Subject: Scout robot for search and entry teams

We equip the region's police entry teams. We need a small radio-controlled tracked reconnaissance robot with a camera mast, to go into a house or a coach before an officer does. It sends back pictures and sound and carries nothing else. We would take 30 a year.

It rides in a patrol car's boot, in a space 850 mm long, 460 mm wide and 600 mm high with its antennas off. Two people lift it out, so please aim for 35 kg. It must climb stairs with 180 mm risers and 260 mm treads, do 2.5 km/h on the flat and run three hours on a charge. The battery must come out without taking the hull apart.

The day and thermal cameras should look out from at least 800 mm above the floor and turn through at least 300 degrees. They should also see round a door frame on either side while the hull stays behind the wall. The driver needs his own view ahead and astern.

It works in rain and drives through 50 mm puddles. The vans it is stored in go from -15 to 60 °C. Knocks of 5 g, or a 100 N shove on the camera from any side, must break nothing. One blow on a stop button must halt every motor but leave us the picture.

Our control desks use 433 MHz for control and 1.2 GHz for video, and our antennas have 50 ohm TNC plugs.

We can pay 40,000 euros each, and 6,000 euros once for all special tooling. We understand that your own machining and sheet-metal shop would build it, with two fitters on assembly.

# The design

## What stairs, a car boot and a shove ask for

- **Stairs.** The step edges lie √(180² + 260²) = 316 mm apart, on a 35° slope. To rest on two edges at all times, the robot needs 632 mm of track on the ground.
- **Weight.** The target is 35 kg, but the pieces chosen below add up to about 40 kg. I use 40.1 kg, or 393 N, for every load.
- **Climbing pull.** 393 × sin 35° = 225 N, or 113 N a side before friction.
- **Shove.** 100 N at the lenses, 655 mm above the mast's base plate, gives 66 N m there. About the ground it is 100 × 0.92 = 92 N m, and the weight holds at most 393 × 0.195 = 77 N m, so the robot tips over.

## Getting on to the first step

| Layout | Track on the ground | Verdict |
|---|---|---|
| Long fixed tracks | 632 mm, 804 mm overall | The belts are 172 mm high, so they never reach the edge of a 180 mm riser |
| Short tracks, one pair of flippers | 440 + 225 = 665 mm | Only 33 mm to spare, and nothing behind the tail |
| Short tracks, two pairs | 440 + 2 × 225 = 890 mm | Chosen, although the second pair costs about 5 kg with its drive |

The flippers are 230 mm between axles. Both pairs fold back beside the tracks, at 140°.

## Lenses at 920 mm that stow under 600

A fixed mast is too tall for the boot. A telescope could reach 800 mm, but it cannot look round a door frame. A mast that folds at a shoulder and slews on a post does both.

The shoulder stands 270 mm aft of the middle, so the folded mast lies over the hull. From the middle, the head would stick out and the robot would be over 900 mm long. The mast is a 40 × 2 mm aluminium tube, 389 mm from shoulder to tilt axis.

## Two drives on every axle

Each flipper shaft runs through the hollow spindles of the wheels, so tracks and flippers share an axle. One wheel carries both belts, and they run together.

A track motor with gearbox and brake is 133 mm long, and the tub is 204 mm wide inside. Two will not fit end to end, so, seen from the front, the right track is driven at the rear and the left at the front. Both sides are then the same assembly. Each pinion stands straight above its gear. Sliding the axle 1.5 mm to tension the belts changes the 60 mm centre distance by only 0.02 mm.

The 20 mm flipper shaft is 15.4 mm thick at the root of its splines. If one arm takes the full 110 N m at which the clutch slips, the shear there is 16 × 110,000 / (π × 15.4³) = 153 MPa. The notch at the splines, the arm's bending and fatigue have still to be worked out against the steel's limit.

## Joints that slip before they break

Flippers, slew and shoulder share one 30:1 worm set, and tilt and pan share a half-size one. Worms hold still without power, as they pass under half the work (about 45%). Brakes on the four large drives stop creep under vibration; tilt and pan have none, so theirs is to be tested.

| Axis | Needs, N m | Rated / peak | Slips near |
|---|---|---|---|
| Track, each side | 9.9 (130 N × 76.4 mm) | 10.5 / 20 | – |
| Flipper pair | 45 with half the weight on it, up to 72 in standing up (estimate) | 74 / 90 | 110 |
| Shoulder | about 16, mast level (estimate) | 27 / 40 | 58 |
| Slew | 16 × sin 35° = 9 | 27 / 40 | 58 |
| Tilt | 2.7 kg × 9.81 × 0.1 m = 2.6 | 5 / 8 | 9 |
| Pan | under 1 | 3.4 / 5.4 | 9 |

The 130 N includes friction of 0.2 on the flippers' slide strips, with half the weight on them. With all of it there, the pull is 113 + 0.2 × 393 × cos 35° / 2 = 145 N. That is past the motors' rating of 137 N, but well under their peak of 262 N; how long they may give it must be worked out. So must the flippers' 72 N m, only 3% under their rating.

The large wheels are squeezed between steel cones by a disc spring, and the small ones sit on tolerance rings. When a flipper slips, its worm pushes with 110 / 0.030 = 3.7 kN. Angular contact bearings take this as 1.8 kN of static load, of 4.4 allowed, and two dowels pass it to the hull, with the side push and twist that come with it, at 2.4 kN each, or 67 MPa on the aluminium, of 276.

## What 6,000 euros of tooling allows

Patterns for a cast tub would use up the tooling money. The tub is therefore two milled sides bonded to a rolled belly. Only the cover gets a mould.

| Pieces | Material | Process, and what it asks |
|---|---|---|
| Side plates, carriers, flipper arms, shoulder, wrist, head | 6061-T6 | Milled; pocket corners suit the cutter |
| Belly, deck, rim, hatch, tray, straps | 5052-H32 | Laser cut, bent or rolled; deck and rim welded |
| Cover | ABS | Vacuum formed, routed; 4° draft, 2.7 mm wall |
| Wheels, tip pulleys | 6061-T6 | Turned from stock timing bar |
| Track spindles, slew shaft | 7075-T6 | Turned |
| Gears, worms, clutch parts, shoulder shaft | 42CrMo4 | Hobbed, ground or turned |
| Flipper shafts | Hardened shaft steel | Ground, milled, chromed |
| Tilt shaft, pan spindle | Stainless 303 | Turned |
| Road wheels; slide strips | Acetal; HDPE | Turned; milled |
| Gaskets | EPDM | Laser cut |
| Two board types | FR4 | Printed circuits |

Belts are standard T10 sizes with welded cleats. Worm wheels come from a gear maker's stock, because a throated wheel needs its own hob. Motors, bearings, seals, encoders, cameras, radios, amplifiers and battery are bought too.

## Power, the stop and the turning leads

The 25.6 V, 9 Ah pack gives 40 A, against 29 A with every motor at its rating, and 70 A for 10 s, against 52 A at their peaks. The stop button has two contacts. One opens the main contactor. The other cuts the amplifiers' torque and the joint boards' relay. Cameras and radios have their own supply and stay on.

Leads run inside the hollow shafts and the mast, except for one video loop beside the shoulder. At the pan joint they would twist 175° each way. Even 100 mm of free lead would take 1.75° per millimetre, so a 24-way slip ring carries them.

## Building it and opening it again

1. Bond belly, frame, end rails and sides, then fit road wheels and battery straps.
2. Set clutches and worm bearings on the bench. Lower each flipper drive into the tub and push its shaft through.
3. Fit track motors, wheels, belts and arms.
4. Close the deck, then add slew drive, electronics tray and cover.
5. Fit shoulder with mast, then wrist with head.

The battery drops out through a belly door with eight screws. The fuses are reached through a hatch in the nose. Four screws free the shoulder and mast, which part at a plug, and then the cover can come off.

## Check against the brief

| Target | Verdict |
|---|---|
| 850 × 460 × 600 mm | Met: 743 × 412 × about 520 mm, whip antenna off |
| 35 kg | Missed: about 40 kg |
| Stairs | Reach met: 890 mm of track, of 632 needed; pull 130 to 145 N a side, of 137 rated and 262 peak; motor heat, grip and balance to be tested |
| 2.5 km/h | Met: 183 rpm × 22 / 38 × 0.48 m = 51 m/min, or 3.05 km/h |
| Three hours | 230 Wh / 70 W = 3.3 h; the 70 W average is to be tested |
| Battery change | Met, from below: a 110 × 170 mm pack through a 111 × 171 mm bay |
| Lenses at 800 mm | Met: 265 + 92 + 39 + 389 + 85 + 50 = 920 mm |
| Turn of 300° | Met: 350° |
| Round a door frame | Met only in part: the zoom lens stands 57 mm past the right flank and the thermal lens about 170 mm past the left (seen from the front), the nearer lens each time, with the mast level and the lenses only about 525 to 545 mm above the floor. Is that high enough there, or shall we work out a longer mast, which could reach as far while raised to 800 mm, but makes the folded robot longer? |
| Driver's views | Met: one camera at each end |
| Rain, puddles | To be tested |
| -15 to 60 °C | The ABS cover moves 225 mm × 40 K × 0.00007 = 0.63 mm at its outer screws, which have 0.75 mm of play, less the holes' tolerance, still to be worked out; the rest is to be tested |
| 5 g; 100 N shove | Shove missed, as the robot tips: the mast needs a sprung foot that yields first, on every side, at a force to be worked out and tested. It adds mass. 5 g to be tested; under the shove the mast tube sees about 21 MPa, and more at its pin holes, yet to be calculated |
| Stop | To be tested, each contact alone |
| Radio bands, TNC | Met: 433 MHz receiver, 1.2 GHz transmitter, 50 ohm TNC sockets |
| Pictures and sound | Four cameras and two microphones feed the video transmitter; the link to your desks is to be tested |
| 30 a year; price; tooling | Not costed, nor are the shop's and two fitters' hours; both must be done before release; served by a single mould, stock belts and worm wheels, equal sides and shared worm drives |

These weak spots stay open:

- The second flipper pair is part of the excess mass. Can your two people lift 20 kg each? If not, other parts must lose 5 kg. Without the rear pair it would be about 35 kg, but it would tip back on stairs: as the tail axle leaves one step edge, the next is 316 mm ahead, and the middle of the hull only 220 mm. With the rear pair the middle is 220 + 225 = 445 mm ahead of the last point of track. On 35° the centre of gravity may then lie at most (445 − 316) / tan 35° = 184 mm above the step edges, and less if it is aft of the middle, where the mast's drives pull it. Its place is still to be calculated and measured, with the mast folded; if it is too high, weight must move down or forward.
- The folded mast passes the video antenna with only 4 mm to spare. If tolerances and sway use that up, the antenna must move.
- Flippers, mast and head can hit one another, so the controller must keep three zones clear. Its software isn't in the model and has to be proved first.

The sprung mast foot is not yet in the model that follows, and we will not release the robot for building until it is in and has passed the shove. The weight and the height at a door frame wait for your answers.

design.py (build123d, millimetres) builds the pieces and their assembly, and ends with product, the parts list, where each made piece names the folder of its shop programs. Its other words: bodies: what moves as one, the first standing still; joins: how the copies of a body hold; joints: a tree, each at 0 in the pose drawn; couples: gears, screws, belts and cables; rolls: how it runs on the floor; cables: drawn only; order: each copy with the way it comes from, and how far; show: about six seconds of the product at work; along: threaded on before the wire is fixed; yearly: how many are made in a year; spec: the ratings, loads, sizes and flows of such a product; drives: what moves each axis; tools: tool points with their payload; tolerances: datums, sizes and fits that matter, by piece. Part 1 of 6:

FILE: design.py
"""Tracked reconnaissance robot with four flippers and a slewing, folding camera mast. The nose points to -y."""

import math
from dataclasses import dataclass, replace
from functools import cache

from build123d import *


# ---------------------------------------------------------------- pose, degrees
FRONT_FLIPPER, REAR_FLIPPER = 33.75, 11.25  # above level: odd halves of the wheels' tooth pitch
SLEW, MAST_LEAN, TILT, PAN = 5, 35, -48, -18
WRIST_TWIST = 10  # set by hand in the wrist's clamp collar

# ---------------------------------------------------------------- holes and turned forms
X, Y, Z = Vector(1, 0, 0), Vector(0, 1, 0), Vector(0, 0, 1)
BOTH = (-1, 1)
UPRIGHT = (Align.CENTER, Align.CENTER, Align.MIN)
PITCH = {2: 0.4, 2.5: 0.45, 3: 0.5, 4: 0.7, 5: 0.8, 6: 1, 8: 1.25}
CLEAR = {2: 2.4, 2.5: 2.9, 3: 3.4, 4: 4.5, 5: 5.5, 6: 6.6, 8: 9}
CAP_HEAD = {2: 3.8, 2.5: 4.5, 3: 5.5, 4: 7, 5: 8.5, 6: 10, 8: 13}
COUNTERBORE = {3: 6, 4: 8, 5: 10}
SOCKET = {2: 1.5, 2.5: 2, 3: 2.5, 4: 3, 5: 4, 6: 5, 8: 6}
SMALL_SOCKET = {2: 1.3, 2.5: 1.5, 3: 2, 4: 2.5, 5: 3, 6: 4}  # of countersunk and button heads
JACK_HEAD, JACK_NUT, PANEL_NUT_H = 3.5, 2.5, 2
SUNK_HEAD = 2.24  # ISO 10642 head over the thread's diameter
LEAD_IN = 0.5  # chamfer on seats, spigots and shaft ends
DRILL_POINT = 0.3  # height of a 118 degree point over the drill's diameter


@dataclass(frozen=True)
class Holes:
    """Equal holes that start at points and run along one direction. kind: drill, tap, ream, bore or recess."""
    kind: str
    d: float
    depth: float
    points: list
    along: Vector
    through: bool = True
    pitch: float = 0
    sink: float = 0  # diameter of a 90 degree mouth
    recess: tuple = ()  # diameter and depth of a counterbore

    @property
    def drill(self):
        return round(self.d - self.pitch + 1e-6, 1 if self.d - self.pitch > 3 else 2)

    @property
    def drill_depth(self):
        return self.depth + (0 if self.through else 3 * self.pitch)


def drilled(d, depth, points, along=-Z, through=True):
    return Holes("drill", d, depth, points, along, through)


def tapped(m, depth, points, along=-Z, through=False, pitch=0):
    return Holes("tap", m, depth, points, along, through, pitch or PITCH[m])


def clearance(m, depth, points, along=-Z, sunk=False, recess=0):
    return Holes("drill", CLEAR[m], depth, points, along, sink=SUNK_HEAD * m * sunk, recess=(COUNTERBORE[m], recess) if recess else ())


def reamed(d, depth, points, along=-Z, through=False):
    return Holes("ream", d, depth, points, along, through, sink=d + 0.6)


def bored(d, depth, point, along=-Z, through=False):
    return Holes("bore", d, depth, [point], along, through, sink=d + 2 * LEAD_IN)


def revolved(points):
    """The solid that an outline of (radius, z) sweeps about z."""
    return Solid.revolve(Face(Wire.make_polygon([(r, 0, z) for r, z in points])), 360, Axis.Z)


def drill(holes):
    """Cuts lists of holes from the part that is being built."""
    for h in holes:
        r = h.d / 2
        if h.recess:
            mouth = [(h.recess[0] / 2, 0), (h.recess[0] / 2, h.recess[1]), (r, h.recess[1])]
        else:
            mouth = [(h.sink / 2, 0), (r, h.sink / 2 - r)] if h.sink else [(r, 0)]
        if h.through or h.kind in ("bore", "recess"):
            floor = [(r, h.depth), (0, h.depth)]
        else:
            pilot = [(h.drill / 2, h.depth), (h.drill / 2, h.drill_depth)] if h.pitch else []
            floor = [(r, h.depth), *pilot, (0, h.drill_depth + DRILL_POINT * h.drill)]
        cutter = revolved([(0, -0.3), (mouth[0][0], -0.3), *mouth, *floor])
        add([frame(p, h.along) * cutter for p in h.points], mode=Mode.SUBTRACT)


@dataclass(frozen=True)
class Turned:
    """A round form along z from start. outer and inner: (diameter, z at which it ends); grooves: (diameter, z, width)."""
    start: float
    outer: list
    inner: list = ()
    grooves: list = ()
    edge: float = LEAD_IN
    cones: tuple = ()  # the steps of outer that taper from the diameter before
    reliefs: list = ()  # grooves in the bore

    @property
    def end(self):
        return self.outer[-1][1]

    def side(self, steps):
        """Corner points of the outside or the bore, from start to end, with the outer corners chamfered."""
        way, points = 1 if steps is self.outer else -1, []
        cones = self.cones if way > 0 else ()
        for k, (d, z1) in enumerate(steps):
            if k in cones:
                points.append((d / 2, z1))
                continue
            z0 = steps[k - 1][1] if k else self.start
            for z, n, toward in ((z0, k - 1, 1), (z1, k + 1, -1)):
                rise = way * (d - steps[n][0]) / 2 if 0 <= n < len(steps) else d
                c = min(self.edge, rise / 2, (z1 - z0) / 3) if d and n not in cones else 0
                points += [(d / 2 - way * c, z), (d / 2, z + toward * c)][::toward] if c > 0 else [(d / 2, z)]
        return points


def turn(form):
    """Adds a turned form to the part that is being built."""
    bore = form.side(form.inner or [(0, form.end)])
    add(revolved(form.side(form.outer) + bore[::-1]))
    for d, z, width in form.grooves:
        add(revolved([(d / 2, z), (d, z), (d, z + width), (d / 2, z + width)]), mode=Mode.SUBTRACT)
    for d, z, width in form.reliefs:
        add(revolved([(0, z), (d / 2, z), (d / 2, z + width), (0, z + width)]), mode=Mode.SUBTRACT)


def ring_of(d, count, z=0, start=0):
    return [(d / 2 * math.cos(a), d / 2 * math.sin(a), z) for a in (math.radians(start + 360 * k / count) for k in range(count))]


def corners(dx, dy, z=0, x=0, y=0):
    return [(x + i * dx, y + j * dy, z) for i in BOTH for j in BOTH]


def level(z):
    return Plane.XY.offset(z)


def frame(origin, z_dir, x_dir=None):
    return Location(Plane(origin, x_dir=x_dir, z_dir=z_dir))


def seats(holes):
    """Where the heads of screws lie in these holes."""
    return [frame(Vector(p) + holes.along * (holes.recess[1] if holes.recess else 0), -holes.along) for p in holes.points]


def opened(face, radius):
    """The outline that a cutter of this radius leaves of a pocket."""
    return Face(face.outer_wire().offset_2d(-radius).offset_2d(radius))


@dataclass(frozen=True)
class Key:
    """DIN 6885 A key, with the depth of its seat in the shaft and of its way in the hub."""
    width: float
    length: float
    seat: float
    way: float

    @property
    def height(self):
        return math.floor(self.seat + self.way)


def key_place(key, shaft_d, z, side=X):
    return frame(side * (shaft_d / 2 - key.seat) + Z * z, side, Z)


def cut_keyseat(key, shaft_d, z, side=X):
    with BuildSketch(key_place(key, shaft_d, z, side)) as seat:
        SlotOverall(key.length, key.width)
    extrude(seat.sketch, key.width, mode=Mode.SUBTRACT)


def cut_keyway(key, bore_d, place=Location(), length=400):
    with Locations(place):
        Box(bore_d / 2 + key.way, key.width, length, align=(Align.MIN, Align.CENTER, Align.CENTER), mode=Mode.SUBTRACT)


@dataclass(frozen=True)
class Teeth:
    """Involute teeth of 20 degrees, with a gap on +x."""
    module: float
    count: int
    backlash: float

    @property
    def radius(self):
        return self.module * self.count / 2

    @property
    def tip_d(self):
        return self.module * (self.count + 2)


def involute(radius, alpha, width, r, side):
    """The point at r on one flank of a gap that has this width and pressure angle at the pitch radius."""
    roll = math.acos(min(radius * math.cos(alpha) / r, 1))
    a = width / (2 * radius) + math.tan(roll) - roll - (math.tan(alpha) - alpha)
    return Vector(r * math.cos(a), side * r * math.sin(a))


def tooth_gaps(teeth, tip_r):
    """One face for each gap of a gear whose blank has the radius tip_r."""
    alpha = math.radians(20)
    base, root = teeth.radius * math.cos(alpha), teeth.radius - 1.25 * teeth.module
    width = math.pi * teeth.module / 2 + teeth.backlash

    def flank(r, side):
        return involute(teeth.radius, alpha, width, r, side)

    low, high = max(base, root), tip_r + 0.15
    edges = [Edge.make_three_point_arc(flank(root, -1), (root, 0), flank(root, 1))]
    for side in BOTH:
        edges += [Edge.make_line(flank(root, side), flank(low, side))] if low > root else []
        edges += [Edge.make_three_point_arc(*(flank(r, side) for r in (low, (low + high) / 2, high)))]
    edges += [Edge.make_three_point_arc(flank(high, -1), (high + 0.3, 0), flank(high, 1))]
    return [Face(Wire(edges)).rotate(Axis.Z, 360 * k / teeth.count) for k in range(teeth.count)]


def cut_teeth(teeth, tip_r, z0, z1):
    add([Solid.extrude(Pos(0, 0, z0 - 1) * gap, Z * (z1 - z0 + 2)) for gap in tooth_gaps(teeth, tip_r)], mode=Mode.SUBTRACT)


# ---------------------------------------------------------------- standard parts: bore, outside, width
BEARING_61807, BEARING_6805, BEARING_6804, BEARING_6902, BEARING_6901, BEARING_688 = (35, 47, 7), (25, 37, 7), (20, 32, 7), (15, 28, 7), (12, 24, 6), (8, 16, 5)
BEARING_7202, BEARING_718_8, BEARING_719_5 = (15, 35, 11), (8, 16, 4), (5, 13, 4)  # angular contact
BEARING_3807, BEARING_3804 = (35, 47, 10), (20, 32, 10)  # double row, next to the worm wheels of flippers and slew
BEARING_EDGE, PRESS, LIGHT_PRESS = 0.3, 0.02, 0.01  # interference of seats; the light press is for seats to 16 and for running journals
SPACER_END = 3  # length of a bearing spacer's thin ends
NEEDLE_HK2016, THRUST_WASHER = (20, 26, 16), (20.1, 35, 1)
SPINDLE_SEAL, SHAFT_SEAL, POST_SEAL = (40, 47, 4), (20, 26, 4), (25, 32, 4)
SHOULDER_SEAL, TILT_SEAL, PAN_SEAL = (28, 35, 4), (18, 24, 3), (18, 28, 4)
GASKET_T, SQUEEZED = 1, 0.8  # flat rubber seals, free and as fitted
SOFT_PRESS = 0.3  # oversize of soft bushes and plugs
# DIN 471, by shaft: groove diameter, thickness, width of the back, height of the lugs
# The spindles' ring, 35, is the low type AV for the same groove, so it turns clear of the bearing's outer ring; it is drawn like the others
CIRCLIP = {12: (11.5, 1, 1.8, 3.3), 15: (14.3, 1, 2.2, 3.6), 20: (19, 1.2, 2.6, 4), 25: (23.9, 1.2, 3, 4.4), 32: (30.3, 1.5, 3.6, 5.2), 35: (33, 1.5, 3.9, 4.2)}
CLUTCH_KEY, MAST_KEY = Key(6, 28, 3.5, 2.8), Key(8, 40, 4, 3.3)
GEAR_KEY, PINION_KEY, HEAD_KEY, MOTOR_KEY = Key(5, 12, 3, 2.3), Key(4, 12, 2.5, 1.8), Key(3, 16, 1.8, 1.4), Key(3, 14, 1.8, 1.4)


def seat_for(bearing, point, along=-Z, through=False):
    return bored(bearing[1] - (PRESS if bearing[1] > 16 else LIGHT_PRESS), bearing[2], point, along, through)


def journal(bearing):
    """k5, for an inner ring that is pressed on."""
    return bearing[0] + LIGHT_PRESS * (1 if bearing[0] > 10 else 0.5)


def relief_for(bearing, point, along):
    """Keeps a blind seat's floor off the inner ring."""
    return Holes("recess", bearing[1] - 4, bearing[2] + 0.5, [point], along, through=False)


# A spacer stands between the inner rings of a pair, so that a tube anvil under the far ring backs both as their shaft is pressed in.
# It is matched to its housing, from shoulder to shoulder, within 0.02. Its ends touch only the inner rings, and its belly centres it until the shaft is in
def spacer_for(housing, bore, end_d, belly, edge):
    (_, start), (_, end), _ = housing.inner
    return Turned(start, [(end_d, start + SPACER_END), (belly, end - SPACER_END), (end_d, end)], [(bore, end)], edge=edge)


def clip_groove(d, z, way=1):
    """The groove of a circlip that bears at z and lies toward way."""
    width = {1: 1.1, 1.2: 1.3, 1.5: 1.6}[CIRCLIP[d][1]]
    return CIRCLIP[d][0], z if way > 0 else z - width, width


# ---------------------------------------------------------------- belts and running gear
# Belts and grooves are T10, DIN 7721; wheels and tip pulleys are turned from toothed timing bar
BELT_PITCH, BELT_BACK, BELT_LAND, BELT_TOOTH = 10, 1.6, 0.9, 2.5  # back outside, land inside the pitch line
TOOTH_ROOT, TOOTH_TIP = 5.3, 3.5
RIB_W, RIB_DEPTH, GUIDE_W, GUIDE_DEPTH = 6, 6.5, 7, 7  # the guide rib stands 4 above the teeth, in the road wheels' grooves too
# Every cleat is welded over a tooth, so the belt hinges freely between the teeth; a flipper's are thin enough for its tip pulley
CLEAT_H, MAIN_CLEAT, FLIPPER_CLEAT = 8, (11, 7, 0), (6, 4.5, 3)  # thickness at foot and top, bevel of the ends
MAIN_W, MAIN_TEETH, MAIN_CLEATS = 50, 136, 34
FLIPPER_W, FLIPPER_TEETH, FLIPPER_CLEATS = 32, 80, 16
WHEEL_TEETH, TIP_TEETH, GAP_W, GAP_DEPTH, GAP_FLANK = 48, 18, 6, 2.6, 25  # groove form SE, between lands 3.9 and 3.7 wide
WHEEL_R, TIP_R = (teeth * BELT_PITCH / math.tau for teeth in (WHEEL_TEETH, TIP_TEETH))  # of the belts' pitch lines
WHEEL_D, TIP_D = 151, 55.5  # pitch diameter less two lands
AXLE_Y, AXLE_Z = 220, 86
FLIPPER_LENGTH = 230  # between the axles of an 800 belt
TUB_W, SIDE_T = 220, 8
# Along an axle, outward from the side plate's face:
MAIN_AT, FLIPPER_AT, WEB_AT, WEB_T, SPINDLE_END = 27, 72, 46, 4, 55.9
HUB_SPIGOT, HUB_FLANGE_T, HUB_END = -4, 8, 38
INNER_BEARING_AT, OUTER_BEARING_AT, COLLAR_AT = -3, 26, 33
GEAR_AT, GEAR_W = -10, 14
SHAFT_D = 20
# Hubs, spindles, bearings and seals
HUB_SLOT, HUB_FLATS, HUB_TRAVEL = 54.1, 74, 1.5  # each way, to fit the belts
HUB_SCREWS = corners(30, 27)
WHEEL_SCREWS = ring_of(52, 6, WEB_AT)
HUB = Turned(HUB_SPIGOT, [(53.9, 0), (96, HUB_FLANGE_T), (55, HUB_END)], [(47 - PRESS, INNER_BEARING_AT + BEARING_3807[2]), (43, OUTER_BEARING_AT), (47 - PRESS, HUB_END)])
HUB_GROOVE_D, HUB_GROOVE_W, HUB_GROOVE_DEPTH, HUB_CORD = 67.5, 2, 1.15, 1.5
SPINDLE_OUTSIDE = [(journal(BEARING_61807), COLLAR_AT), (40, 40), (62, WEB_AT), (39.96, SPINDLE_END)]
NEEDLE_AT, INNER_NEEDLE_AT = 35.5, -7.1
SPINDLE_CLIP = clip_groove(35, INNER_BEARING_AT, -1)
IDLER_SPINDLE = Turned(-7.6, SPINDLE_OUTSIDE, [(26 - PRESS, INNER_NEEDLE_AT + 16), (22, NEEDLE_AT), (26 - PRESS, SPINDLE_END)], [SPINDLE_CLIP])
DRIVE_SPINDLE = Turned(-28.5, [(31.98, GEAR_AT), *SPINDLE_OUTSIDE], [(21, NEEDLE_AT), (26 - PRESS, SPINDLE_END)], [SPINDLE_CLIP, clip_groove(32, GEAR_AT - GEAR_W, -1)])
SPINDLE_HOLES = [tapped(4, 6, WHEEL_SCREWS, through=True)]
SPINDLE_SPACER = spacer_for(HUB, bore=35.1, end_d=38.5, belly=42, edge=0.3)
GUIDE_D = WHEEL_D - 2 * GUIDE_DEPTH
MAIN_BAND, FLIPPER_BAND, RIM_BORE, BEAD_BORE, BEAD_W = 44, 24, 141, 133, 11  # toothed widths; a bead lies under each guide groove
MAIN_EDGE, FLIPPER_EDGE, WHEEL_END = MAIN_AT + MAIN_BAND / 2, FLIPPER_AT - FLIPPER_BAND / 2, FLIPPER_AT + FLIPPER_BAND / 2
WHEEL = Turned(MAIN_EDGE - MAIN_BAND, [(WHEEL_D, WHEEL_END)],
               [(RIM_BORE, MAIN_AT - BEAD_W / 2), (BEAD_BORE, WEB_AT), (40, WEB_AT + WEB_T), (BEAD_BORE, FLIPPER_AT + BEAD_W / 2), (RIM_BORE, WHEEL_END)],
               [(GUIDE_D, MAIN_AT - GUIDE_W / 2, GUIDE_W), (GUIDE_D, MAIN_EDGE, FLIPPER_EDGE - MAIN_EDGE), (GUIDE_D, FLIPPER_AT - GUIDE_W / 2, GUIDE_W)],
               reliefs=[(RIM_BORE, MAIN_AT + BEAD_W / 2, 12), (RIM_BORE, FLIPPER_EDGE + 2, 4.5)])
WHEEL_HOLES = [clearance(4, WEB_T, ring_of(52, 6, WEB_AT + WEB_T))]
WHEEL_WINDOW, WHEEL_WINDOWS = 30, ring_of(96, 6, start=30)  # the hub's screws are reached through these
ROAD_D, ROAD_YS, ROAD_BORE, ROAD_FOOT, ROAD_END = 70, (-90, 0, 90), 14, 3, 40  # road wheels
ROAD_Z = ROAD_D / 2 - (WHEEL_R - BELT_LAND - BELT_TOOTH)
ROAD_AXLE, ROAD_WASHER = Turned(0, [(20, ROAD_FOOT), (ROAD_BORE - 0.2, ROAD_END)], [(8.5, ROAD_END)], edge=0.3), (8.4, 24, 2)
ROAD_WHEEL = Turned(ROAD_FOOT + 0.2, [(24, MAIN_AT - 12), (ROAD_D, ROAD_END - 0.2)], [(ROAD_BORE, ROAD_END - 0.2)], [(ROAD_D - 2 * (GUIDE_DEPTH - BELT_TOOTH), MAIN_AT - GUIDE_W / 2, GUIDE_W)])
ROAD_HOLES = [drilled(15, 25, ring_of(42, 6, ROAD_WHEEL.end))]
# One tension shaft crosses the tub beside each axle. Its two eccentric pins push both hubs alike, so the flipper shaft's bearings stay in line.
# A socket turns it through a window of the wheel, and the hub screws then hold the setting. The main belts are a matched pair with steel cords:
# tight, each axle stands within 0.2 of the middle of its travel, which its encoder allows
TENSION_D, TENSION_PIN, TENSION_HEX, TENSION_CORD = 16, 10, (8, 7), 1.5
TENSION_AT, TENSION_SHOULDER, TENSION_HALF = (HUB.outer[1][0] + TENSION_PIN) / 2, TUB_W / 2, TUB_W / 2 + HUB_FLANGE_T + TENSION_HEX[1]
TENSION_SEALS, TENSION_GROOVE = [i * (TUB_W - SIDE_T) / 2 for i in BOTH], (13.5, 2)
TENSION_SHAFT = Turned(-TENSION_HALF, [(TENSION_D, TENSION_HALF)], (), [(TENSION_GROOVE[0], z - TENSION_GROOVE[1] / 2, TENSION_GROOVE[1]) for z in TENSION_SEALS])

# Track drive
GEAR_TEETH, PINION_TEETH = Teeth(2, 38, 0.12), Teeth(2, 22, 0.12)
PINION_Y = GEAR_TEETH.radius + PINION_TEETH.radius
TRACK_GEAR = Turned(0, [(GEAR_TEETH.tip_d, GEAR_W)], [(32, GEAR_W)])
GEAR_HOLES = [drilled(11, GEAR_W, ring_of(52, 8, GEAR_W, 22.5))]
PINION = Turned(0, [(PINION_TEETH.tip_d, GEAR_W)], [(12, GEAR_W)])
# The motor is a flat one with its encoder built in, so that the unit ends 11 short of the flipper's worm
TRACK_GEARBOX, TRACK_MOTOR, TRACK_BRAKE = (52, 65), (60, 43), (46, 25)  # diameter and length
TRACK_MOTOR_END, TRACK_PILOT, PINION_SEAT = -TRACK_GEARBOX[1] - TRACK_MOTOR[1], 32, 7
TRACK_MOTOR_SCREWS = ring_of(40, 4, start=45)
TRACK_MOTOR_HOLES = tapped(5, 8, TRACK_MOTOR_SCREWS)
BRACKET_SIZE, BRACKET_WALL, BRACKET_GAP = (78, 54, 24), 6, 52
BRACKET_SCREWS = corners(32.5, 16)
BRACKET_HOLES = [bored(TRACK_PILOT, 3.2, (0, 0, 0), Z), drilled(18, BRACKET_WALL, [(0, 0, 0)], Z),
                 clearance(5, BRACKET_WALL, [(x, y, BRACKET_WALL) for x, y, _ in TRACK_MOTOR_SCREWS], sunk=True),
                 tapped(5, 11, [(x, y, BRACKET_SIZE[2]) for x, y, _ in BRACKET_SCREWS])]

# Flipper, about the middle of its belt; z points outward
ARM_IN, ARM_PLATE, ARM_OUT, ARM_SEAT = -15, 17, 21, 19
ARM_ROOT_R, ARM_TIP_R, ARM_BOSS_D = 68, 20.3, 38
ARM_BODY_R, ARM_BODY_END, ARM_WALL, ARM_SKIN, ARM_CORNER = 79, 198, 2.5, 2, 4.5
ARM_WINDOW, ARM_WINDOWS = 32, ring_of(90, 6, start=30)
# Three ribs and a bow stand in the wheel's hollow, and a thick neck passes over its rim: they carry a side load from the body to the boss
ARM_NECK, ARM_NECK_R, ARM_RIB_IN, ARM_RIB_W, ARM_RIB_ANGLES, ARM_BOW, ARM_BLEND = 13, 90, -10, 4, (-60, 0, 60), (61.5, 64), 7.5
# Along each straight run the belt's teeth slide on a strip of low-friction polyethylene; the guide rib hangs free in its groove
STRIP_SIZE, STRIP_AT, STRIP_GAP, STRIP_GROOVE, STRIP_LEAD, STRIP_SPREAD = (150, FLIPPER_BAND, 8), 120, 0.3, (8.5, 4.7), 2, 64
STRIP_FLOOR = STRIP_SIZE[2] - STRIP_GROOVE[1]
STRIP_HOLES = [clearance(3, STRIP_FLOOR, [(i * STRIP_SPREAD, 0, STRIP_FLOOR) for i in (-1, 0, 1)], sunk=True)]
ARM_FLANK, ARM_HOLLOW_END, STRIP_BOSS = BELT_LAND + BELT_TOOTH + STRIP_GAP + STRIP_SIZE[2], 186, (7, 9)  # the flanks lie so far inside the belt's pitch line
RUN_LEAN = math.degrees(math.asin((WHEEL_R - TIP_R) / FLIPPER_LENGTH))
FLANKS = [Rot(0, 0, -j * RUN_LEAN) * frame((STRIP_AT, j * (WHEEL_R - ARM_FLANK), 0), j * Y, X) for j in BOTH]
FLANK_HOLES = [tapped(3, 5.5, [tuple((p * Pos(x, y)).position) for x, y, _ in STRIP_HOLES[0].points], -p.z_axis.direction) for p in FLANKS]
# Arm and shaft mesh by a spline ISO 14, 6 x 16 x 20, packed with waterproof grease; its flanks bear 51 MPa as the clutch slips
SPLINE_COUNT, SPLINE_MINOR, SPLINE_W, SPLINE_ROOT, SPLINE_PLAY, SPLINE_FROM = 6, 16, 4, 7.7, 0.08, -10
SPLINE_FLANK = 180 / SPLINE_COUNT
SPLINE_FLOOR = (2 * SPLINE_ROOT * math.sin(math.radians(SPLINE_FLANK)) - SPLINE_W + SPLINE_PLAY) / math.cos(math.radians(SPLINE_FLANK))  # width between two teeth of the shaft
CHANNEL_START, CHANNEL_W, CHANNEL_FLOOR, ARM_WEB = 124, 22, -5, 3.5
CHANNEL_POCKET_AT, CHANNEL_POCKET_L = 146, 32  # in its floor, to save weight
SLIDE_START, SLIDE_STEP, SLIDE_IN, SLIDE_CHEEK, TIP_W = 150, 196, -16, -12, 22
SLIDE_SCREWS, SLIDE_TRAVEL, SLIDE_RECESS, TIP_JACK_Z = (173, 186), 2, 5, -10.5
SLIDE_HOLES = [tapped(5, 11, [(x, 0, CHANNEL_FLOOR) for x in SLIDE_SCREWS], through=True),
               clearance(5, 5, [(FLIPPER_LENGTH, 0, SLIDE_IN)], Z, sunk=True), tapped(5, 14, [(SLIDE_START, 0, TIP_JACK_Z)], X)]
ARM_HOLES = [bored(31, ARM_OUT - ARM_SEAT, (0, 0, ARM_OUT)), bored(SHAFT_D, SPLINE_FROM - ARM_IN, (0, 0, ARM_IN), Z),
             bored(SPLINE_MINOR, ARM_OUT - SPLINE_FROM, (0, 0, SPLINE_FROM), Z, through=True)]
TIP_PULLEY = Turned(-TIP_W / 2, [(TIP_D, TIP_W / 2)], [(16 - LIGHT_PRESS, 5 - TIP_W / 2), (13.5, TIP_W / 2 - 5), (16 - LIGHT_PRESS, TIP_W / 2)], [(TIP_D - 2 * GUIDE_DEPTH, -GUIDE_W / 2, GUIDE_W)])
TIP_AXLE = Turned(-TIP_W / 2, [(8, TIP_W / 2), (10.5, ARM_PLATE)], edge=0.3)
TIP_SPACER = spacer_for(TIP_PULLEY, bore=8.2, end_d=TIP_AXLE.outer[-1][0], belly=12.8, edge=0.2)
TIP_AXLE_HOLES = [tapped(5, 9, [(0, 0, TIP_AXLE.end)]), tapped(5, 9, [(0, 0, TIP_AXLE.start)], Z)]
END_CAP = Turned(0, [(30, 4)])
END_CAP_HOLES = [clearance(6, 4, [(0, 0, 4)], sunk=True)]
SHAFT_SHIM = (9, 15, 0.5)  # DIN 988, under each end cap: 0.1 to 1 thick, chosen to leave each arm 0.1 to 0.2 of float
# The shaft's ends stand in the wet, so it is hard-chromed, under the seals' lips and on the splines too
SHAFT_GROUND_D = 19.96  # 19.98 once chromed, so that it slides through needles, clutch hub and arms
SHAFT_HALF, SPLINE_AT = TUB_W / 2 + FLIPPER_AT + ARM_SEAT - SHAFT_SHIM[2], TUB_W / 2 + FLIPPER_AT + SPLINE_FROM - 1
SHAFT_END = [(SHAFT_GROUND_D / 2, SHAFT_HALF - 2), (SHAFT_D / 2 - LEAD_IN, SHAFT_HALF)]  # a ground cone leads it through needles and seal
SHAFT_HOLES = [tapped(6, 16, [(0, 0, i * SHAFT_HALF)], -i * Z) for i in BOTH]


# ---------------------------------------------------------------- worm drives
@dataclass(frozen=True)
class GearMotor:
    """Planetary gear motor; its face is z = 0 and its shaft points to +z."""
    d: float
    gearbox: float
    can: float
    brake: float
    encoder: float
    shaft: float
    flat: float  # across the shaft's flat; 0 where it has a key
    reach: float
    pilot: float
    pilot_h: float
    circle: float
    screw: float

    @property
    def length(self):
        return self.gearbox + self.can + self.brake + self.encoder


FLIPPER_MOTOR = GearMotor(42, 56, 70, 20, 12, shaft=8, flat=0, reach=22, pilot=25, pilot_h=2.5, circle=32, screw=4)
ARM_MOTOR = replace(FLIPPER_MOTOR, gearbox=42, can=38, brake=18, encoder=8)
HEAD_MOTOR = GearMotor(22, 24, 26, 0, 5, shaft=4, flat=3.5, reach=14, pilot=13, pilot_h=1.5, circle=18, screw=2)
MOTOR_KEY_AT, WORM_KEYWAY, WORM_COLLAR = 13, 15.5, 2


@dataclass(frozen=True)
class WormDrive:
    """The wheel turns about z, above the plate z = 0. The worm lies along x, at y = centres; its motor is toward -x."""
    teeth: Teeth
    worm_d: float
    face: float  # of the wheel
    thread: float  # half its length
    block: float  # half the carrier's section, and the worm's height
    near: float  # inner faces of the two uprights
    far: float
    far_t: float
    far_half: float
    knee: float
    base: float
    hub_r: float  # room for the wheel's hub
    near_bearing: tuple
    far_bearing: tuple
    collars: tuple  # diameters of the worm's shoulders for the near and the far bearing
    shim: tuple  # between the near bearing and the motor's plate: bore, outside, thickness
    motor: GearMotor
    plate_t: float
    plate_screw: float
    plate_spread: float
    plate_bore: float
    set_screw: float
    foot_screw: float
    feet: list
    dowel: tuple  # diameter and length; half of it stands in the carrier
    dowels: list
    reader_screw: float
    reader_y: float
    shaft_d: float
    ring_d: float
    ring_from: float
    ring_to: float

    @property
    def centres(self):
        return self.teeth.radius + self.worm_d / 2

    @property
    def lead(self):
        return math.pi * self.teeth.module

    @property
    def helix(self):
        return math.degrees(math.atan(self.teeth.module / self.worm_d))

    @property
    def root_d(self):
        return self.worm_d - 2.5 * self.teeth.module

    @property
    def wheel_d(self):
        """Over the rims beside its throat."""
        return self.teeth.tip_d + self.teeth.module / 2

    @property
    def near_at(self):
        return -self.near - self.near_bearing[2]

    @property
    def flange(self):
        return self.near_at - self.shim[2]

    @property
    def set_at(self):
        return 0.9 * self.set_screw - self.near

    @property
    def worm(self):
        """A groove between the thread and each collar lets the tool run out."""
        root, tip, run_out = self.root_d - 0.2, self.worm_d + 2 * self.teeth.module, 2.5 * self.teeth.module
        near, far = journal(self.near_bearing), journal(self.far_bearing)
        grooves = [(root, -self.thread - run_out, run_out), (root, self.thread, self.far - WORM_COLLAR - self.thread)]
        return Turned(self.flange + 0.3, [(near, -self.near), (self.collars[0], -self.thread), (tip, self.thread), (self.collars[1], self.far), (far, self.far + self.far_bearing[2])],
                      grooves=[groove for groove, d in zip(grooves, self.collars) if d > self.root_d], edge=0.3)

    @property
    def worm_holes(self):
        depth = self.motor.reach - self.plate_t + 1.5
        cross = [tapped(self.set_screw, self.collars[0] / 2 - 1.5, [(self.collars[0] / 2, 0, self.set_at)], -X, through=True)] if self.set_screw else []
        return [reamed(self.motor.shaft, depth, [(0, 0, self.worm.start)], Z), *cross]

    @property
    def plate_screws(self):
        return corners(self.plate_spread, self.plate_spread)

    @property
    def reader_screws(self):
        return [(x, self.reader_y, 2 * self.block) for x in ((self.flange - self.near) / 2, self.far + self.far_t / 2)]

    @property
    def carrier_holes(self):
        mouth, end = (self.flange, self.centres, self.block), self.far + self.far_t
        return [replace(seat_for(self.near_bearing, mouth, X, through=True), depth=-self.near - self.flange),
                replace(seat_for(self.far_bearing, (-self.near, self.centres, self.block), X), sink=0, depth=self.near + self.far + self.far_bearing[2]),
                drilled(sum(self.far_bearing[:2]) / 2, self.far_t, [(end, self.centres, self.block)], -X),
                tapped(self.plate_screw, 2 * self.plate_screw + 1, [(self.flange, self.centres + y, self.block + z) for y, z, _ in self.plate_screws], X),
                tapped(self.foot_screw, self.base, self.feet, Z, through=True), reamed(self.dowel[0], self.base, self.dowels, Z, through=True),
                tapped(self.reader_screw, 2 * self.reader_screw, self.reader_screws)]

    @property
    def plate_holes(self):
        top = [(x, y, self.plate_t) for x, y, _ in ring_of(self.motor.circle, 4, start=45)]
        return [bored(self.motor.pilot + 0.1, self.motor.pilot_h + 0.2, (0, 0, 0), Z), drilled(self.plate_bore, self.plate_t, [(0, 0, 0)], Z),
                clearance(self.plate_screw, self.plate_t, self.plate_screws, Z), clearance(self.motor.screw, self.plate_t, top, sunk=True)]


# Each worm is hardened and polished, and runs in synthetic grease on a throated wheel of aluminium bronze, which it touches along lines.
# Flanks: 500 MPa at the flippers' rated torque and 370 at the tilt's, of 660 allowed. Tooth roots as the clutches slip: 70 and 45 MPa of shear, of 128.
# Two angular contact bearings, face to face, take the thrust: at slip 3.7 kN is a static load of 1.8 kN on a 7202 B (4.4 allowed), and 0.6 kN one of 0.35 on a 719/5 AC (0.43).
# The collars are as wide as the bearings' makers ask, and pass that thrust to the inner rings at 31 MPa at most.
# Each pair is measured in its carrier, and shims under the motor's plate are chosen to leave 0.02 of end float at most.
# Two dowels set each carrier's centre distance and take that thrust, 2.4 kN each on a large one; the screws only hold it down.
# A flipper's wheel moves along its worm as the main belts are fitted; the uprights leave it room.
BIG = WormDrive(Teeth(2, 30, 0.25), worm_d=22, face=16, thread=16, block=23, near=29, far=29, far_t=13.5, far_half=23, knee=34, base=9, hub_r=16,
                near_bearing=BEARING_7202, far_bearing=BEARING_7202, collars=(21, 21), shim=(25, 35, 0.5),
                motor=FLIPPER_MOTOR, plate_t=5, plate_screw=4, plate_spread=19, plate_bore=23, set_screw=0,
                foot_screw=5, feet=[(i * x, y, 0) for x, y in ((10, 49), (22, 57)) for i in BOTH], dowel=(6, 12), dowels=[(i * 24, 41, 0) for i in BOTH],
                reader_screw=3, reader_y=28, shaft_d=SHAFT_D, ring_d=45, ring_from=47, ring_to=53)
SMALL = WormDrive(Teeth(1, 30, 0.2), worm_d=12, face=8, thread=8, block=13, near=16, far=12, far_t=5.5, far_half=8.5, knee=4, base=5, hub_r=12,
                  near_bearing=BEARING_718_8, far_bearing=BEARING_719_5, collars=(11, 9.3), shim=(13, 16, 1),
                  motor=HEAD_MOTOR, plate_t=3, plate_screw=2.5, plate_spread=10.25, plate_bore=11.5, set_screw=3,
                  foot_screw=3, feet=[(-11, 30, 0), (1, 30, 0), (-2, 20, 0)], dowel=(3, 10), dowels=[(-12, 16, 0), (8, 18, 0)],
                  reader_screw=2, reader_y=15, shaft_d=15, ring_d=26, ring_from=17, ring_to=31)
FOOT_GRIP = 6  # of the plate under a carrier's screws
READER_EAR = 3
# A small wheel slips on its shaft near 9 N m, on a split tolerance ring in its bore: bore, outside, length
TOLERANCE_RING, TOLERANCE_RING_AT, TOLERANCE_RING_GAP = (SMALL.shaft_d, 16.5, 14), 1.5, 2
HEAD_WHEEL = Turned(0, [(19.5, 1), (22, SMALL.block - SMALL.face / 2), (SMALL.wheel_d, SMALL.ring_from)], [(SMALL.shaft_d + 0.06, SMALL.ring_from)], edge=0.3,
                    reliefs=[(TOLERANCE_RING[1], TOLERANCE_RING_AT, TOLERANCE_RING[2])])
# A large wheel is squeezed between two steel cones that run in the same grease. At a friction of 0.1 they slip at 0.016 N m for each newton of the spring.
CONE_D, CONE_ANGLE, CONE_L = 44, 15, 7
CONE_TAPER, WHEEL_FACES = 2 * math.tan(math.radians(CONE_ANGLE)), [BIG.block + i * BIG.face / 2 for i in BOTH]
CONE_TIP, PRESSURE_D, PRESSURE_T, SPRING_AT = CONE_D - CONE_TAPER * CONE_L, 63, 4, 36.5
PRESSURE_RING = Turned(0, [(PRESSURE_D, PRESSURE_T), (CONE_D, SPRING_AT - WHEEL_FACES[1]), (CONE_TIP, SPRING_AT - WHEEL_FACES[1] + CONE_L)], cones=(2,))
CLUTCH_FLATS, FLATS_PLAY = 26, 0.1  # they turn the pressure ring, at 80 MPa
# DIN 2093 disc springs: bore, outside, thickness, height as fitted. The nuts are set on a torque rig, greased.
SPRING_FITTED, NUT_KM6 = 3, (30, 45, 7)
SPRING_B63 = (31, 63, 2.5, SPRING_FITTED)  # 4.25 high when free; 7 kN, so the flippers slip near 110 N m
SPRING_C63 = (31, 63, 1.8, SPRING_FITTED)  # 4.15 high when free; 3.6 kN, so slew and shoulder slip near 58 N m
CLUTCH_THREAD = (30, 1.5, SPRING_AT + 1, BIG.ring_from)
CLUTCH_HUB = Turned(0, [(27, 1), (30, WHEEL_FACES[0] - 2), (CONE_D, WHEEL_FACES[0]), (CONE_TIP, WHEEL_FACES[0] + CONE_L), (CLUTCH_THREAD[0], BIG.ring_from)], [(SHAFT_D, BIG.ring_from)], cones=(3,))
CLUTCH_SET_AT, CLUTCH_KEY_AT, CLUTCH_BORE = 5, 24, 30.3
SHAFT_KEY_AT = TUB_W / 2 - SIDE_T - CLUTCH_KEY_AT
CLUTCH_HOLES = [tapped(4, 6, [(-15, 0, CLUTCH_SET_AT)], X, through=True)]

# ---------------------------------------------------------------- hull
BELLY_END, BELLY_Z, BELLY_T, BELLY_R, SIDE_LIP = 294, 40, 2, 30, 2
GROOVE_PLAY, GROOVE_DEPTH, GROOVE_LEAD = 0.5, 3, 0.3  # the belly is sealed into the side plates, with this play on both its faces
DECK_Z, DECK_T, DECK_GASKET_T = 181, 4, 2
DECK_TOP, TUB_TOP = DECK_Z + DECK_T, DECK_Z - DECK_GASKET_T * SQUEEZED / GASKET_T  # a gasket lies between tub and deck
DECK_SCREW_YS, DECK_SCREW_XS, BELLY_TOP = range(-270, 271, 90), (-50, 0, 50), TUB_TOP - 1
RAIL_YS, RAIL_W, RAIL_H, RAIL_Z = (-45, 45), 22, 12, BELLY_Z + BELLY_T  # the floor frame's arms
RAIL_L, BELLY_W = TUB_W - 2 * SIDE_T, TUB_W - 2 * (SIDE_T - GROOVE_DEPTH + 0.2)
SIDE_POCKETS = [(x, 27, 96, 106) for x in (-102, 0, 102)] + [(i * 274, 37, 22, 86) for i in BOTH]  # middle and size
SIDE_SKIN, SIDE_CORNER = 2.5, 8.5
# An end rail backs the belly's top edge at nose and tail and carries the deck's gasket; its origin is on the belly's inner face, at the tub's top
END_RAIL_Y, END_RAIL_W, END_RAIL_H, END_PAD, END_NOTCH = BELLY_END - BELLY_T, 10, 12, (14, 20), (34, 9)
END_SCREW_AT, END_DOWEL_AT, END_HOLE_Z, TUB_DOWEL = 5.5, 15, -5.5, (4, 16)
END_RAIL_HOLES = [tapped(4, 7.5, [(x, END_RAIL_W / 2, 0) for x in DECK_SCREW_XS]), *(tapped(4, 9, [(i * RAIL_L / 2, END_SCREW_AT, END_HOLE_Z)], -i * X) for i in BOTH),
                  *(reamed(TUB_DOWEL[0], 10, [(i * RAIL_L / 2, END_DOWEL_AT, END_HOLE_Z)], -i * X) for i in BOTH)]
SIDE_END_SCREWS, SIDE_END_DOWELS = ([(i * (END_RAIL_Y - at), TUB_TOP + END_HOLE_Z - AXLE_Z, 0) for i in BOTH] for at in (END_SCREW_AT, END_DOWEL_AT))
SIDE_RAIL_SCREWS = [(y + i * 5.5, RAIL_Z + RAIL_H / 2 - AXLE_Z, 0) for y in RAIL_YS for i in BOTH] + SIDE_END_SCREWS
SIDE_FEET, SIDE_DOWELS = ([(-AXLE_Y - x, y, 0) for x, y, _ in points] for points in (BIG.feet, BIG.dowels))
SIDE_BRACKET_SCREWS = [(AXLE_Y + x, PINION_Y + y, 0) for x, y, _ in BRACKET_SCREWS]
SIDE_HOLES = [tapped(5, SIDE_T, [(i * AXLE_Y + x, y, 0) for i in BOTH for x, y, _ in HUB_SCREWS], through=True),
              reamed(TUB_DOWEL[0], SIDE_T, SIDE_END_DOWELS, through=True),
              tapped(8, SIDE_T, [(y, ROAD_Z, 0) for y in ROAD_YS], through=True),
              clearance(4, SIDE_T, SIDE_RAIL_SCREWS), clearance(5, SIDE_T, SIDE_BRACKET_SCREWS, sunk=True),
              clearance(5, SIDE_T, SIDE_FEET, recess=SIDE_T - FOOT_GRIP), reamed(BIG.dowel[0], SIDE_T, SIDE_DOWELS, through=True),
              *(bored(TENSION_D + 0.05, SIDE_T, (i * (AXLE_Y - TENSION_AT), 0, 0), through=True) for i in BOTH),
              tapped(4, 9, [(y, TUB_TOP - AXLE_Z, -SIDE_T / 2) for y in DECK_SCREW_YS], -Y)]
BATTERY_SIZE, STRAP_T, STRAP_R, STRAP_W, STRAP_FOOT, STRAP_SCREW = (110, 170, 72), 1.5, 2, 20, 22, 68
BATTERY_PAD, PAD_FITTED = (100, STRAP_W, 3), 2  # foam under the straps
# The pack stands in the floor frame, on a door in the belly that presses it against the straps. It drops out with the door and unplugs
BAY_SIZE, BAY_CORNER = (BATTERY_SIZE[0] + 1, BATTERY_SIZE[1] + 1), 3.5
DOOR_SIZE, DOOR_T, DOOR_CORNER, DOOR_GAP, FLOOR_LAP, FLOOR_LAP_T = (138, 198), 3, 10, 0.5, 9, 2
DOOR_SCREWS = [(i * 62.5, y, 0) for i in BOTH for y in (-75, 0, 75)] + [(0, j * 92.5, 0) for j in BOTH]
DOOR_HOLES = [clearance(4, DOOR_T, [(x, y, DOOR_T) for x, y, _ in DOOR_SCREWS], sunk=True)]
BATTERY_Z, STRAP_Z = RAIL_Z - SQUEEZED, RAIL_Z + RAIL_H
STRAP_HALF, STRAP_H = (BAY_SIZE[0] + STRAP_T) / 2, BATTERY_Z + BATTERY_SIZE[2] + PAD_FITTED - STRAP_Z
FLOOR_HOLES = [*(tapped(4, 10, [(i * RAIL_L / 2, y + j * 5.5, RAIL_H / 2) for y in RAIL_YS for j in BOTH], -i * X) for i in BOTH),
               tapped(4, 8, [(i * STRAP_SCREW, y, RAIL_H) for i in BOTH for y in RAIL_YS]), tapped(4, 7.5, DOOR_SCREWS, Z)]
PORT_AT, PORT_SIZE, PORT_LENS, PORT_SPREAD = (78, 159), (33, 21, 4), 15, 12.5
PORT_HOLES = [Holes("drill", PORT_LENS, 4, [(0, 0, 4)], -Z, sink=17), clearance(2.5, 4, [(i * PORT_SPREAD, 0, 4) for i in BOTH], sunk=True)]
CAMERA_SIZE, CAMERA_HOLES = (32, 22, 18), tapped(2.5, 6, [(i * PORT_SPREAD, 0, 0) for i in BOTH])
DATA_PLATE_AT, DATA_PLATE_SIZE, NAME_PLATE_SIZE, LABEL_T = (-71, 161), (46, 24), (196, 58), 0.8
NOSE_TAB_Z, NOSE_TAB_SIZE, NOSE_TAB_T = 216, (24, 12), 2  # under the lamp

COVER_W, COVER_L, COVER_Y, COVER_Z, COVER_TOP, COVER_WALL, DRAFT = 314, 626, 9, 207, 305, 2.7, 4
COVER_CORNER, COVER_EDGE, COVER_BLEND = 15, 13, 60
GLACIS_Y, GLACIS_SLOPE = -55, 10.5  # where the deck starts to fall toward the nose

RIM_W, RIM_L, RIM_T, RIM_R, RIM_TOP, RIM_RETURN, DECK_LIP = 302.5, 614.5, 2.5, 8, 222, 30, 1
COVER_SCREW_YS, COVER_SCREW_Z, SEAL_W, SEAL_T = (-225, -75, 75, 225), 212, 6, 3  # the foam lies above the screws, squeezed by 27%
COVER_HOLE_DS = (5.5, CLEAR[4], CLEAR[4], 5.5)  # the middle screws locate the cover; under the outer ones it slides as it warms and cools
COVER_BOSS, COVER_BOSS_HOLES = Turned(-14, [(8, 0)], edge=0.3), [tapped(4, 8.5, [(0, 0, 0)])]
DECK_OPENING = (196, 440, -55)  # width, length, middle
HATCH_SIZE, HATCH_T, HATCH_DOWN, HATCH_LAP, FRAME_T = (226, 116), 2, 76, 11, 3
HATCH_SCREWS = [(36 * i, 104 * (j / 3 - 0.5), 0) for i in range(-3, 4) for j in range(4) if abs(i) == 3 or j in (0, 3)]
VENT_AT, VENT_D = (-84, -76), 18
LAMP_Y, LAMP_Z, SCOOP_R, SCOOP_EDGE, SCOOP_FILLET = -238, 254, 32, 5, 2
LAMP_SCREWS = ring_of(34, 4, start=180)[:3]
LAMP_HOUSING = Turned(0, [(58, 47), (56, 56)], [(6, 9), (44, 52), (50.4, 56)], [(54.4, 47, 2)])
LAMP_GLASS_D, LAMP_GASKET, LAMP_BASE_GASKET = 54, (46, 54, GASKET_T), (8, 18, GASKET_T)
LAMP_PINS, LAMP_PIN_D, LAMP_BASE = [(i * 2.65, 0, 10) for i in BOTH], 1.5, 17  # GU5.3
LAMP_BEZEL = Turned(47, [(60, 61)], [(56, 58.8), (45, 61)])
LAMP_THREAD = (56, 1, 49, 56)
LAMP_HOLES = [tapped(4, 9, LAMP_SCREWS, Z, through=True), Holes("recess", LAMP_BASE_GASKET[1] + 2, SQUEEZED, [(0, 0, 0)], Z, through=False)]
SHOE_BEVEL = 2
SHOE_AT, SHOE_SIZE, SHOE_LIP, SHOE_NOSE, SHOE_TONGUE, SHOE_SLOT, SHOE_SPREAD = (104, 66), (35, 84, 6), 2.5, 14, 16, 3.5, 22
SHOE_HOLES = [tapped(3, 6, [(0, j * SHOE_SPREAD, 6) for j in BOTH], through=True)]
PAD_AT, PAD_SIZE = (119, 240), (18, 36, 2)
GPS_AT, GPS_SIZE = (17, 68), (36, 44, 6)
WHIP_AT, WHIP_D, WHIP_BASE, WHIP_TOP, SOCKET_H = (-131, 198), 10, 408, 764, 13  # a socket leaves 11 free above its nut, for a TNC plug to MIL-STD-348
COUPLING_NUT, COUPLING_GRIP, FOOT_RINGS = (14.5, 25), 9, (10, 15, 20)  # the plug in an antenna's foot
STUB_AT, STUB_TOP = (-14, 84), 433  # the mast folds straight ahead 4 clear of it
BACKING_SIZE, BACKING_T, BACKING_EDGE, BACKING_BEVEL = (56, 70), 3, 9.5, 2  # bonded under each antenna, to spread its moment over the cover
SOCKET_D, PANEL_THREAD = 11.1, 16  # TNC 7/16-28, and M16x1 bushes
SOCKET_SEAL, PANEL_SEAL = (SOCKET_D, 16, GASKET_T), (PANEL_THREAD, 22, GASKET_T)
SOCKET_L, SOCKET_FLAT, D_CORNER = SQUEEZED + BACKING_T + COVER_WALL + SOCKET_H, 0.8, 1.6  # its flat lies in the backing's D hole, so it cannot turn with the antenna
PANEL_Z, STOP_X, SWITCH_X, CHARGE_X = 256, 38, 88, 120  # on the rear wall
CHARGE_L, CHARGE_CAP_GRIP = 11.5, 5  # the socket's barrel; a screw cap shuts it
CHARGE_CAP = Turned(-CHARGE_CAP_GRIP, [(19, 2.5)], [(PANEL_THREAD, 0), (0, 2.5)])
GUARD_W, GUARD_H, GUARD_REACH, GUARD_T = 64, 40, 35, 2  # two cheeks stand 5 proud of the stop button; a hand strikes between them
GUARD_HOLES = [drilled(PANEL_THREAD + 0.5, GUARD_T, [(0, 0, GUARD_T)])]

# Tray and electronics
TRAY_SIZE, TRAY_Y, TRAY_T, STANDOFF_H, BOARD_T = (236, 320), -65, 2, 6, 1.6
TRAY_TOP = DECK_TOP + TRAY_T
TRAY_SCREWS = corners(112, 110, TRAY_TOP, y=TRAY_Y)
POWER_BOARD, POWER_AT, JOINT_BOARD, JOINT_AT, BOARD_MARGIN = (116, 92), (0, -62), (104, 54), (-48, 56), 4
BOARD_CORNER, BOARD_HOLE, FUSE_AT = 2, 3.2, (-15, 35)
AMPLIFIER_SIZE, AMPLIFIER_AT = (44, 72, 24), [(i * 82, y) for y in (-176, -26) for i in BOTH]
RADIO_SIZE, RADIO_AT, VIDEO_SIZE, VIDEO_AT, UNIT_EAR, UNIT_EAR_T = (66, 60, 24), (0, -176), (44, 56, 18), (36, 56), 5, 2
CONTACTOR_SIZE, CONTACTOR_AT, CONTACTOR_STUD, STUD_SPREAD = (36, 46, 40), (83, 60), (5, 10), 10
# The braking resistor is screwed to the deck, which takes its heat
RESISTOR_SIZE, RESISTOR_FOOT, RESISTOR_AT, RESISTOR_STUD, RESISTOR_BEVEL = (65, 27, 24), (47.5, 3.5), (60, 215), (4, 88), 4
RESISTOR_HOLES = [clearance(4, RESISTOR_FOOT[1], corners(17.5, 18.5, RESISTOR_FOOT[1]))]
TRAY_SLOTS, TRIM_T, TRIM_LAP, CLINCH_HOLE = [(0, -120, 150, 18), (0, -2, 100, 22)], 1, 2, 4.2
POWER_PLUGS = {"battery": (-37, 35), "amplifier 1": (-19, -38.5), "amplifier 2": (1.5, -38.5), "amplifier 3": (-39.5, -38.5), "amplifier 4": (22, -38.5), "joints": (41.5, -39),
               "stop": (53, 27), "switch": (-53, 7), "charge": (-52, 19), "12 V": (-53.5, -9), "lamp": (-53, -24),
               "contactor in": (4, 36), "contactor out": (-1.5, -7.5), "coil": (-8, 16), "resistor": (21.5, 20)}
JOINT_PLUGS = {"in": (-31, -21), "out": (-31, 21), "motor 1": (17, -22.5), "motor 2": (17, 22.5), "encoder 1": (-2, -22), "encoder 2": (-2, 22),
               "microphone 1": (48, -14), "microphone 2": (48, 14), "sound": (35, -23), "camera": (35, 23)}


def board_screws(size, z=0, x=0, y=0):
    return corners(size[0] / 2 - BOARD_MARGIN, size[1] / 2 - BOARD_MARGIN, z, x, y)


def unit_screws(size, at, z=0):
    return [(at[0], at[1] + j * (size[1] / 2 + UNIT_EAR), z) for j in BOTH]


TRAY_STANDOFFS = board_screws(POWER_BOARD, TRAY_TOP, *POWER_AT) + board_screws(JOINT_BOARD, TRAY_TOP, *JOINT_AT)
TRAY_UNITS = [(AMPLIFIER_SIZE, at) for at in AMPLIFIER_AT] + [(RADIO_SIZE, RADIO_AT), (VIDEO_SIZE, VIDEO_AT), (CONTACTOR_SIZE, CONTACTOR_AT)]
TRAY_UNIT_SCREWS = [p for size, at in TRAY_UNITS for p in unit_screws(size, at, TRAY_TOP)]
TRAY_HOLES = [drilled(CLINCH_HOLE, TRAY_T, TRAY_UNIT_SCREWS + TRAY_STANDOFFS)]

# ---------------------------------------------------------------- slew; z = 0 is the underside of its plate
SLEW_AT, SLEW_Z, SLEW_T = (-73, 270), 265, 6
# Bearings, seals and fixings inside the post
POST_W, POST_R, POST_TOP, NECK_D, NECK_TOP, POST_SPIGOT = 50, 3, 75, 42, 92, 40
POST_GAP, POST_GASKET_W, POST_GASKET_T, POST_GRIP = 1.2, 60, 2, 0.4  # a rubber collar under the cover closes the gap
SLEW_PLATE = (-47, 85, -40, 39)
PILLARS = [(x, j * 30, 0) for x in (-38, 76) for j in BOTH]
POST_SCREWS, UPPER_BEARING_AT, CABLE_BORE = corners(19, 19), 63, 11
# Shoulder and mast, held level, lift out of the neck as one, after four screws, and part at a connector; then the cover comes off
NECK_BORE, NECK_SPIGOT, NECK_WAYS = 32, 12, [Vector(p) for p in ring_of(2, 4, start=45)]
NECK_FLOOR, CONNECTOR_D, CONNECTOR_AT, CONNECTOR_NOSE = NECK_TOP - NECK_SPIGOT - 0.5, 15, 71, 12
SLEW_FEET, SLEW_DOWELS = ([(y, x, SLEW_T) for x, y, _ in points] for points in (BIG.feet, BIG.dowels))
SLEW_HOLES = [bored(POST_SPIGOT, SLEW_T, (0, 0, SLEW_T), through=True), clearance(6, SLEW_T, [(x, y, SLEW_T) for x, y, _ in PILLARS]),
              clearance(5, SLEW_T, SLEW_FEET), clearance(5, SLEW_T, POST_SCREWS, Z, sunk=True), reamed(BIG.dowel[0], SLEW_T, SLEW_DOWELS, through=True)]
POST_HOLES = [bored(BEARING_6804[1] - PRESS, POST_TOP - UPPER_BEARING_AT, (0, 0, POST_TOP)), seat_for(BEARING_3804, (0, 0, 0), Z),
              drilled(28, POST_TOP, [(0, 0, 0)], Z), tapped(5, 12, [(x, y, SLEW_T) for x, y, _ in POST_SCREWS], Z)]
PILLAR = Turned(DECK_TOP - SLEW_Z, [(14, 0)])
PILLAR_HOLES = [tapped(6, 14, [(0, 0, 0)]), tapped(5, 14, [(0, 0, PILLAR.start)], Z)]
SLEW_SHAFT = Turned(-57, [(SHAFT_D, UPPER_BEARING_AT + 7), (25, POST_TOP + 0.5), (NECK_D, NECK_TOP)], [(CABLE_BORE, CONNECTOR_AT), (CONNECTOR_D, NECK_FLOOR), (NECK_BORE, NECK_TOP)],
                    [clip_groove(20, -BIG.ring_to, -1)])
SLEW_SHAFT_HOLES = [clearance(4, 5.5, [tuple(u * NECK_D / 2 + Z * (NECK_TOP - NECK_SPIGOT / 2))], -u, sunk=True) for u in NECK_WAYS]
DECK_SCREWS = [(i * (TUB_W - SIDE_T) / 2, y, DECK_TOP) for i in BOTH for y in DECK_SCREW_YS] + [(x, j * (END_RAIL_Y - END_RAIL_W / 2), DECK_TOP) for j in BOTH for x in DECK_SCREW_XS]
DECK_PILLARS = [(SLEW_AT[0] + x, SLEW_AT[1] + y, DECK_Z) for x, y, _ in PILLARS]
DECK_HOLES = [clearance(4, DECK_T, DECK_SCREWS, sunk=True), clearance(5, DECK_T, DECK_PILLARS, Z, sunk=True),
              tapped(4, DECK_T, [(x, y, DECK_TOP) for x, y, _ in TRAY_SCREWS], through=True),
              tapped(4, DECK_T, [(RESISTOR_AT[0] + x, RESISTOR_AT[1] + y, DECK_TOP) for x, y, _ in RESISTOR_HOLES[0].points], through=True)]
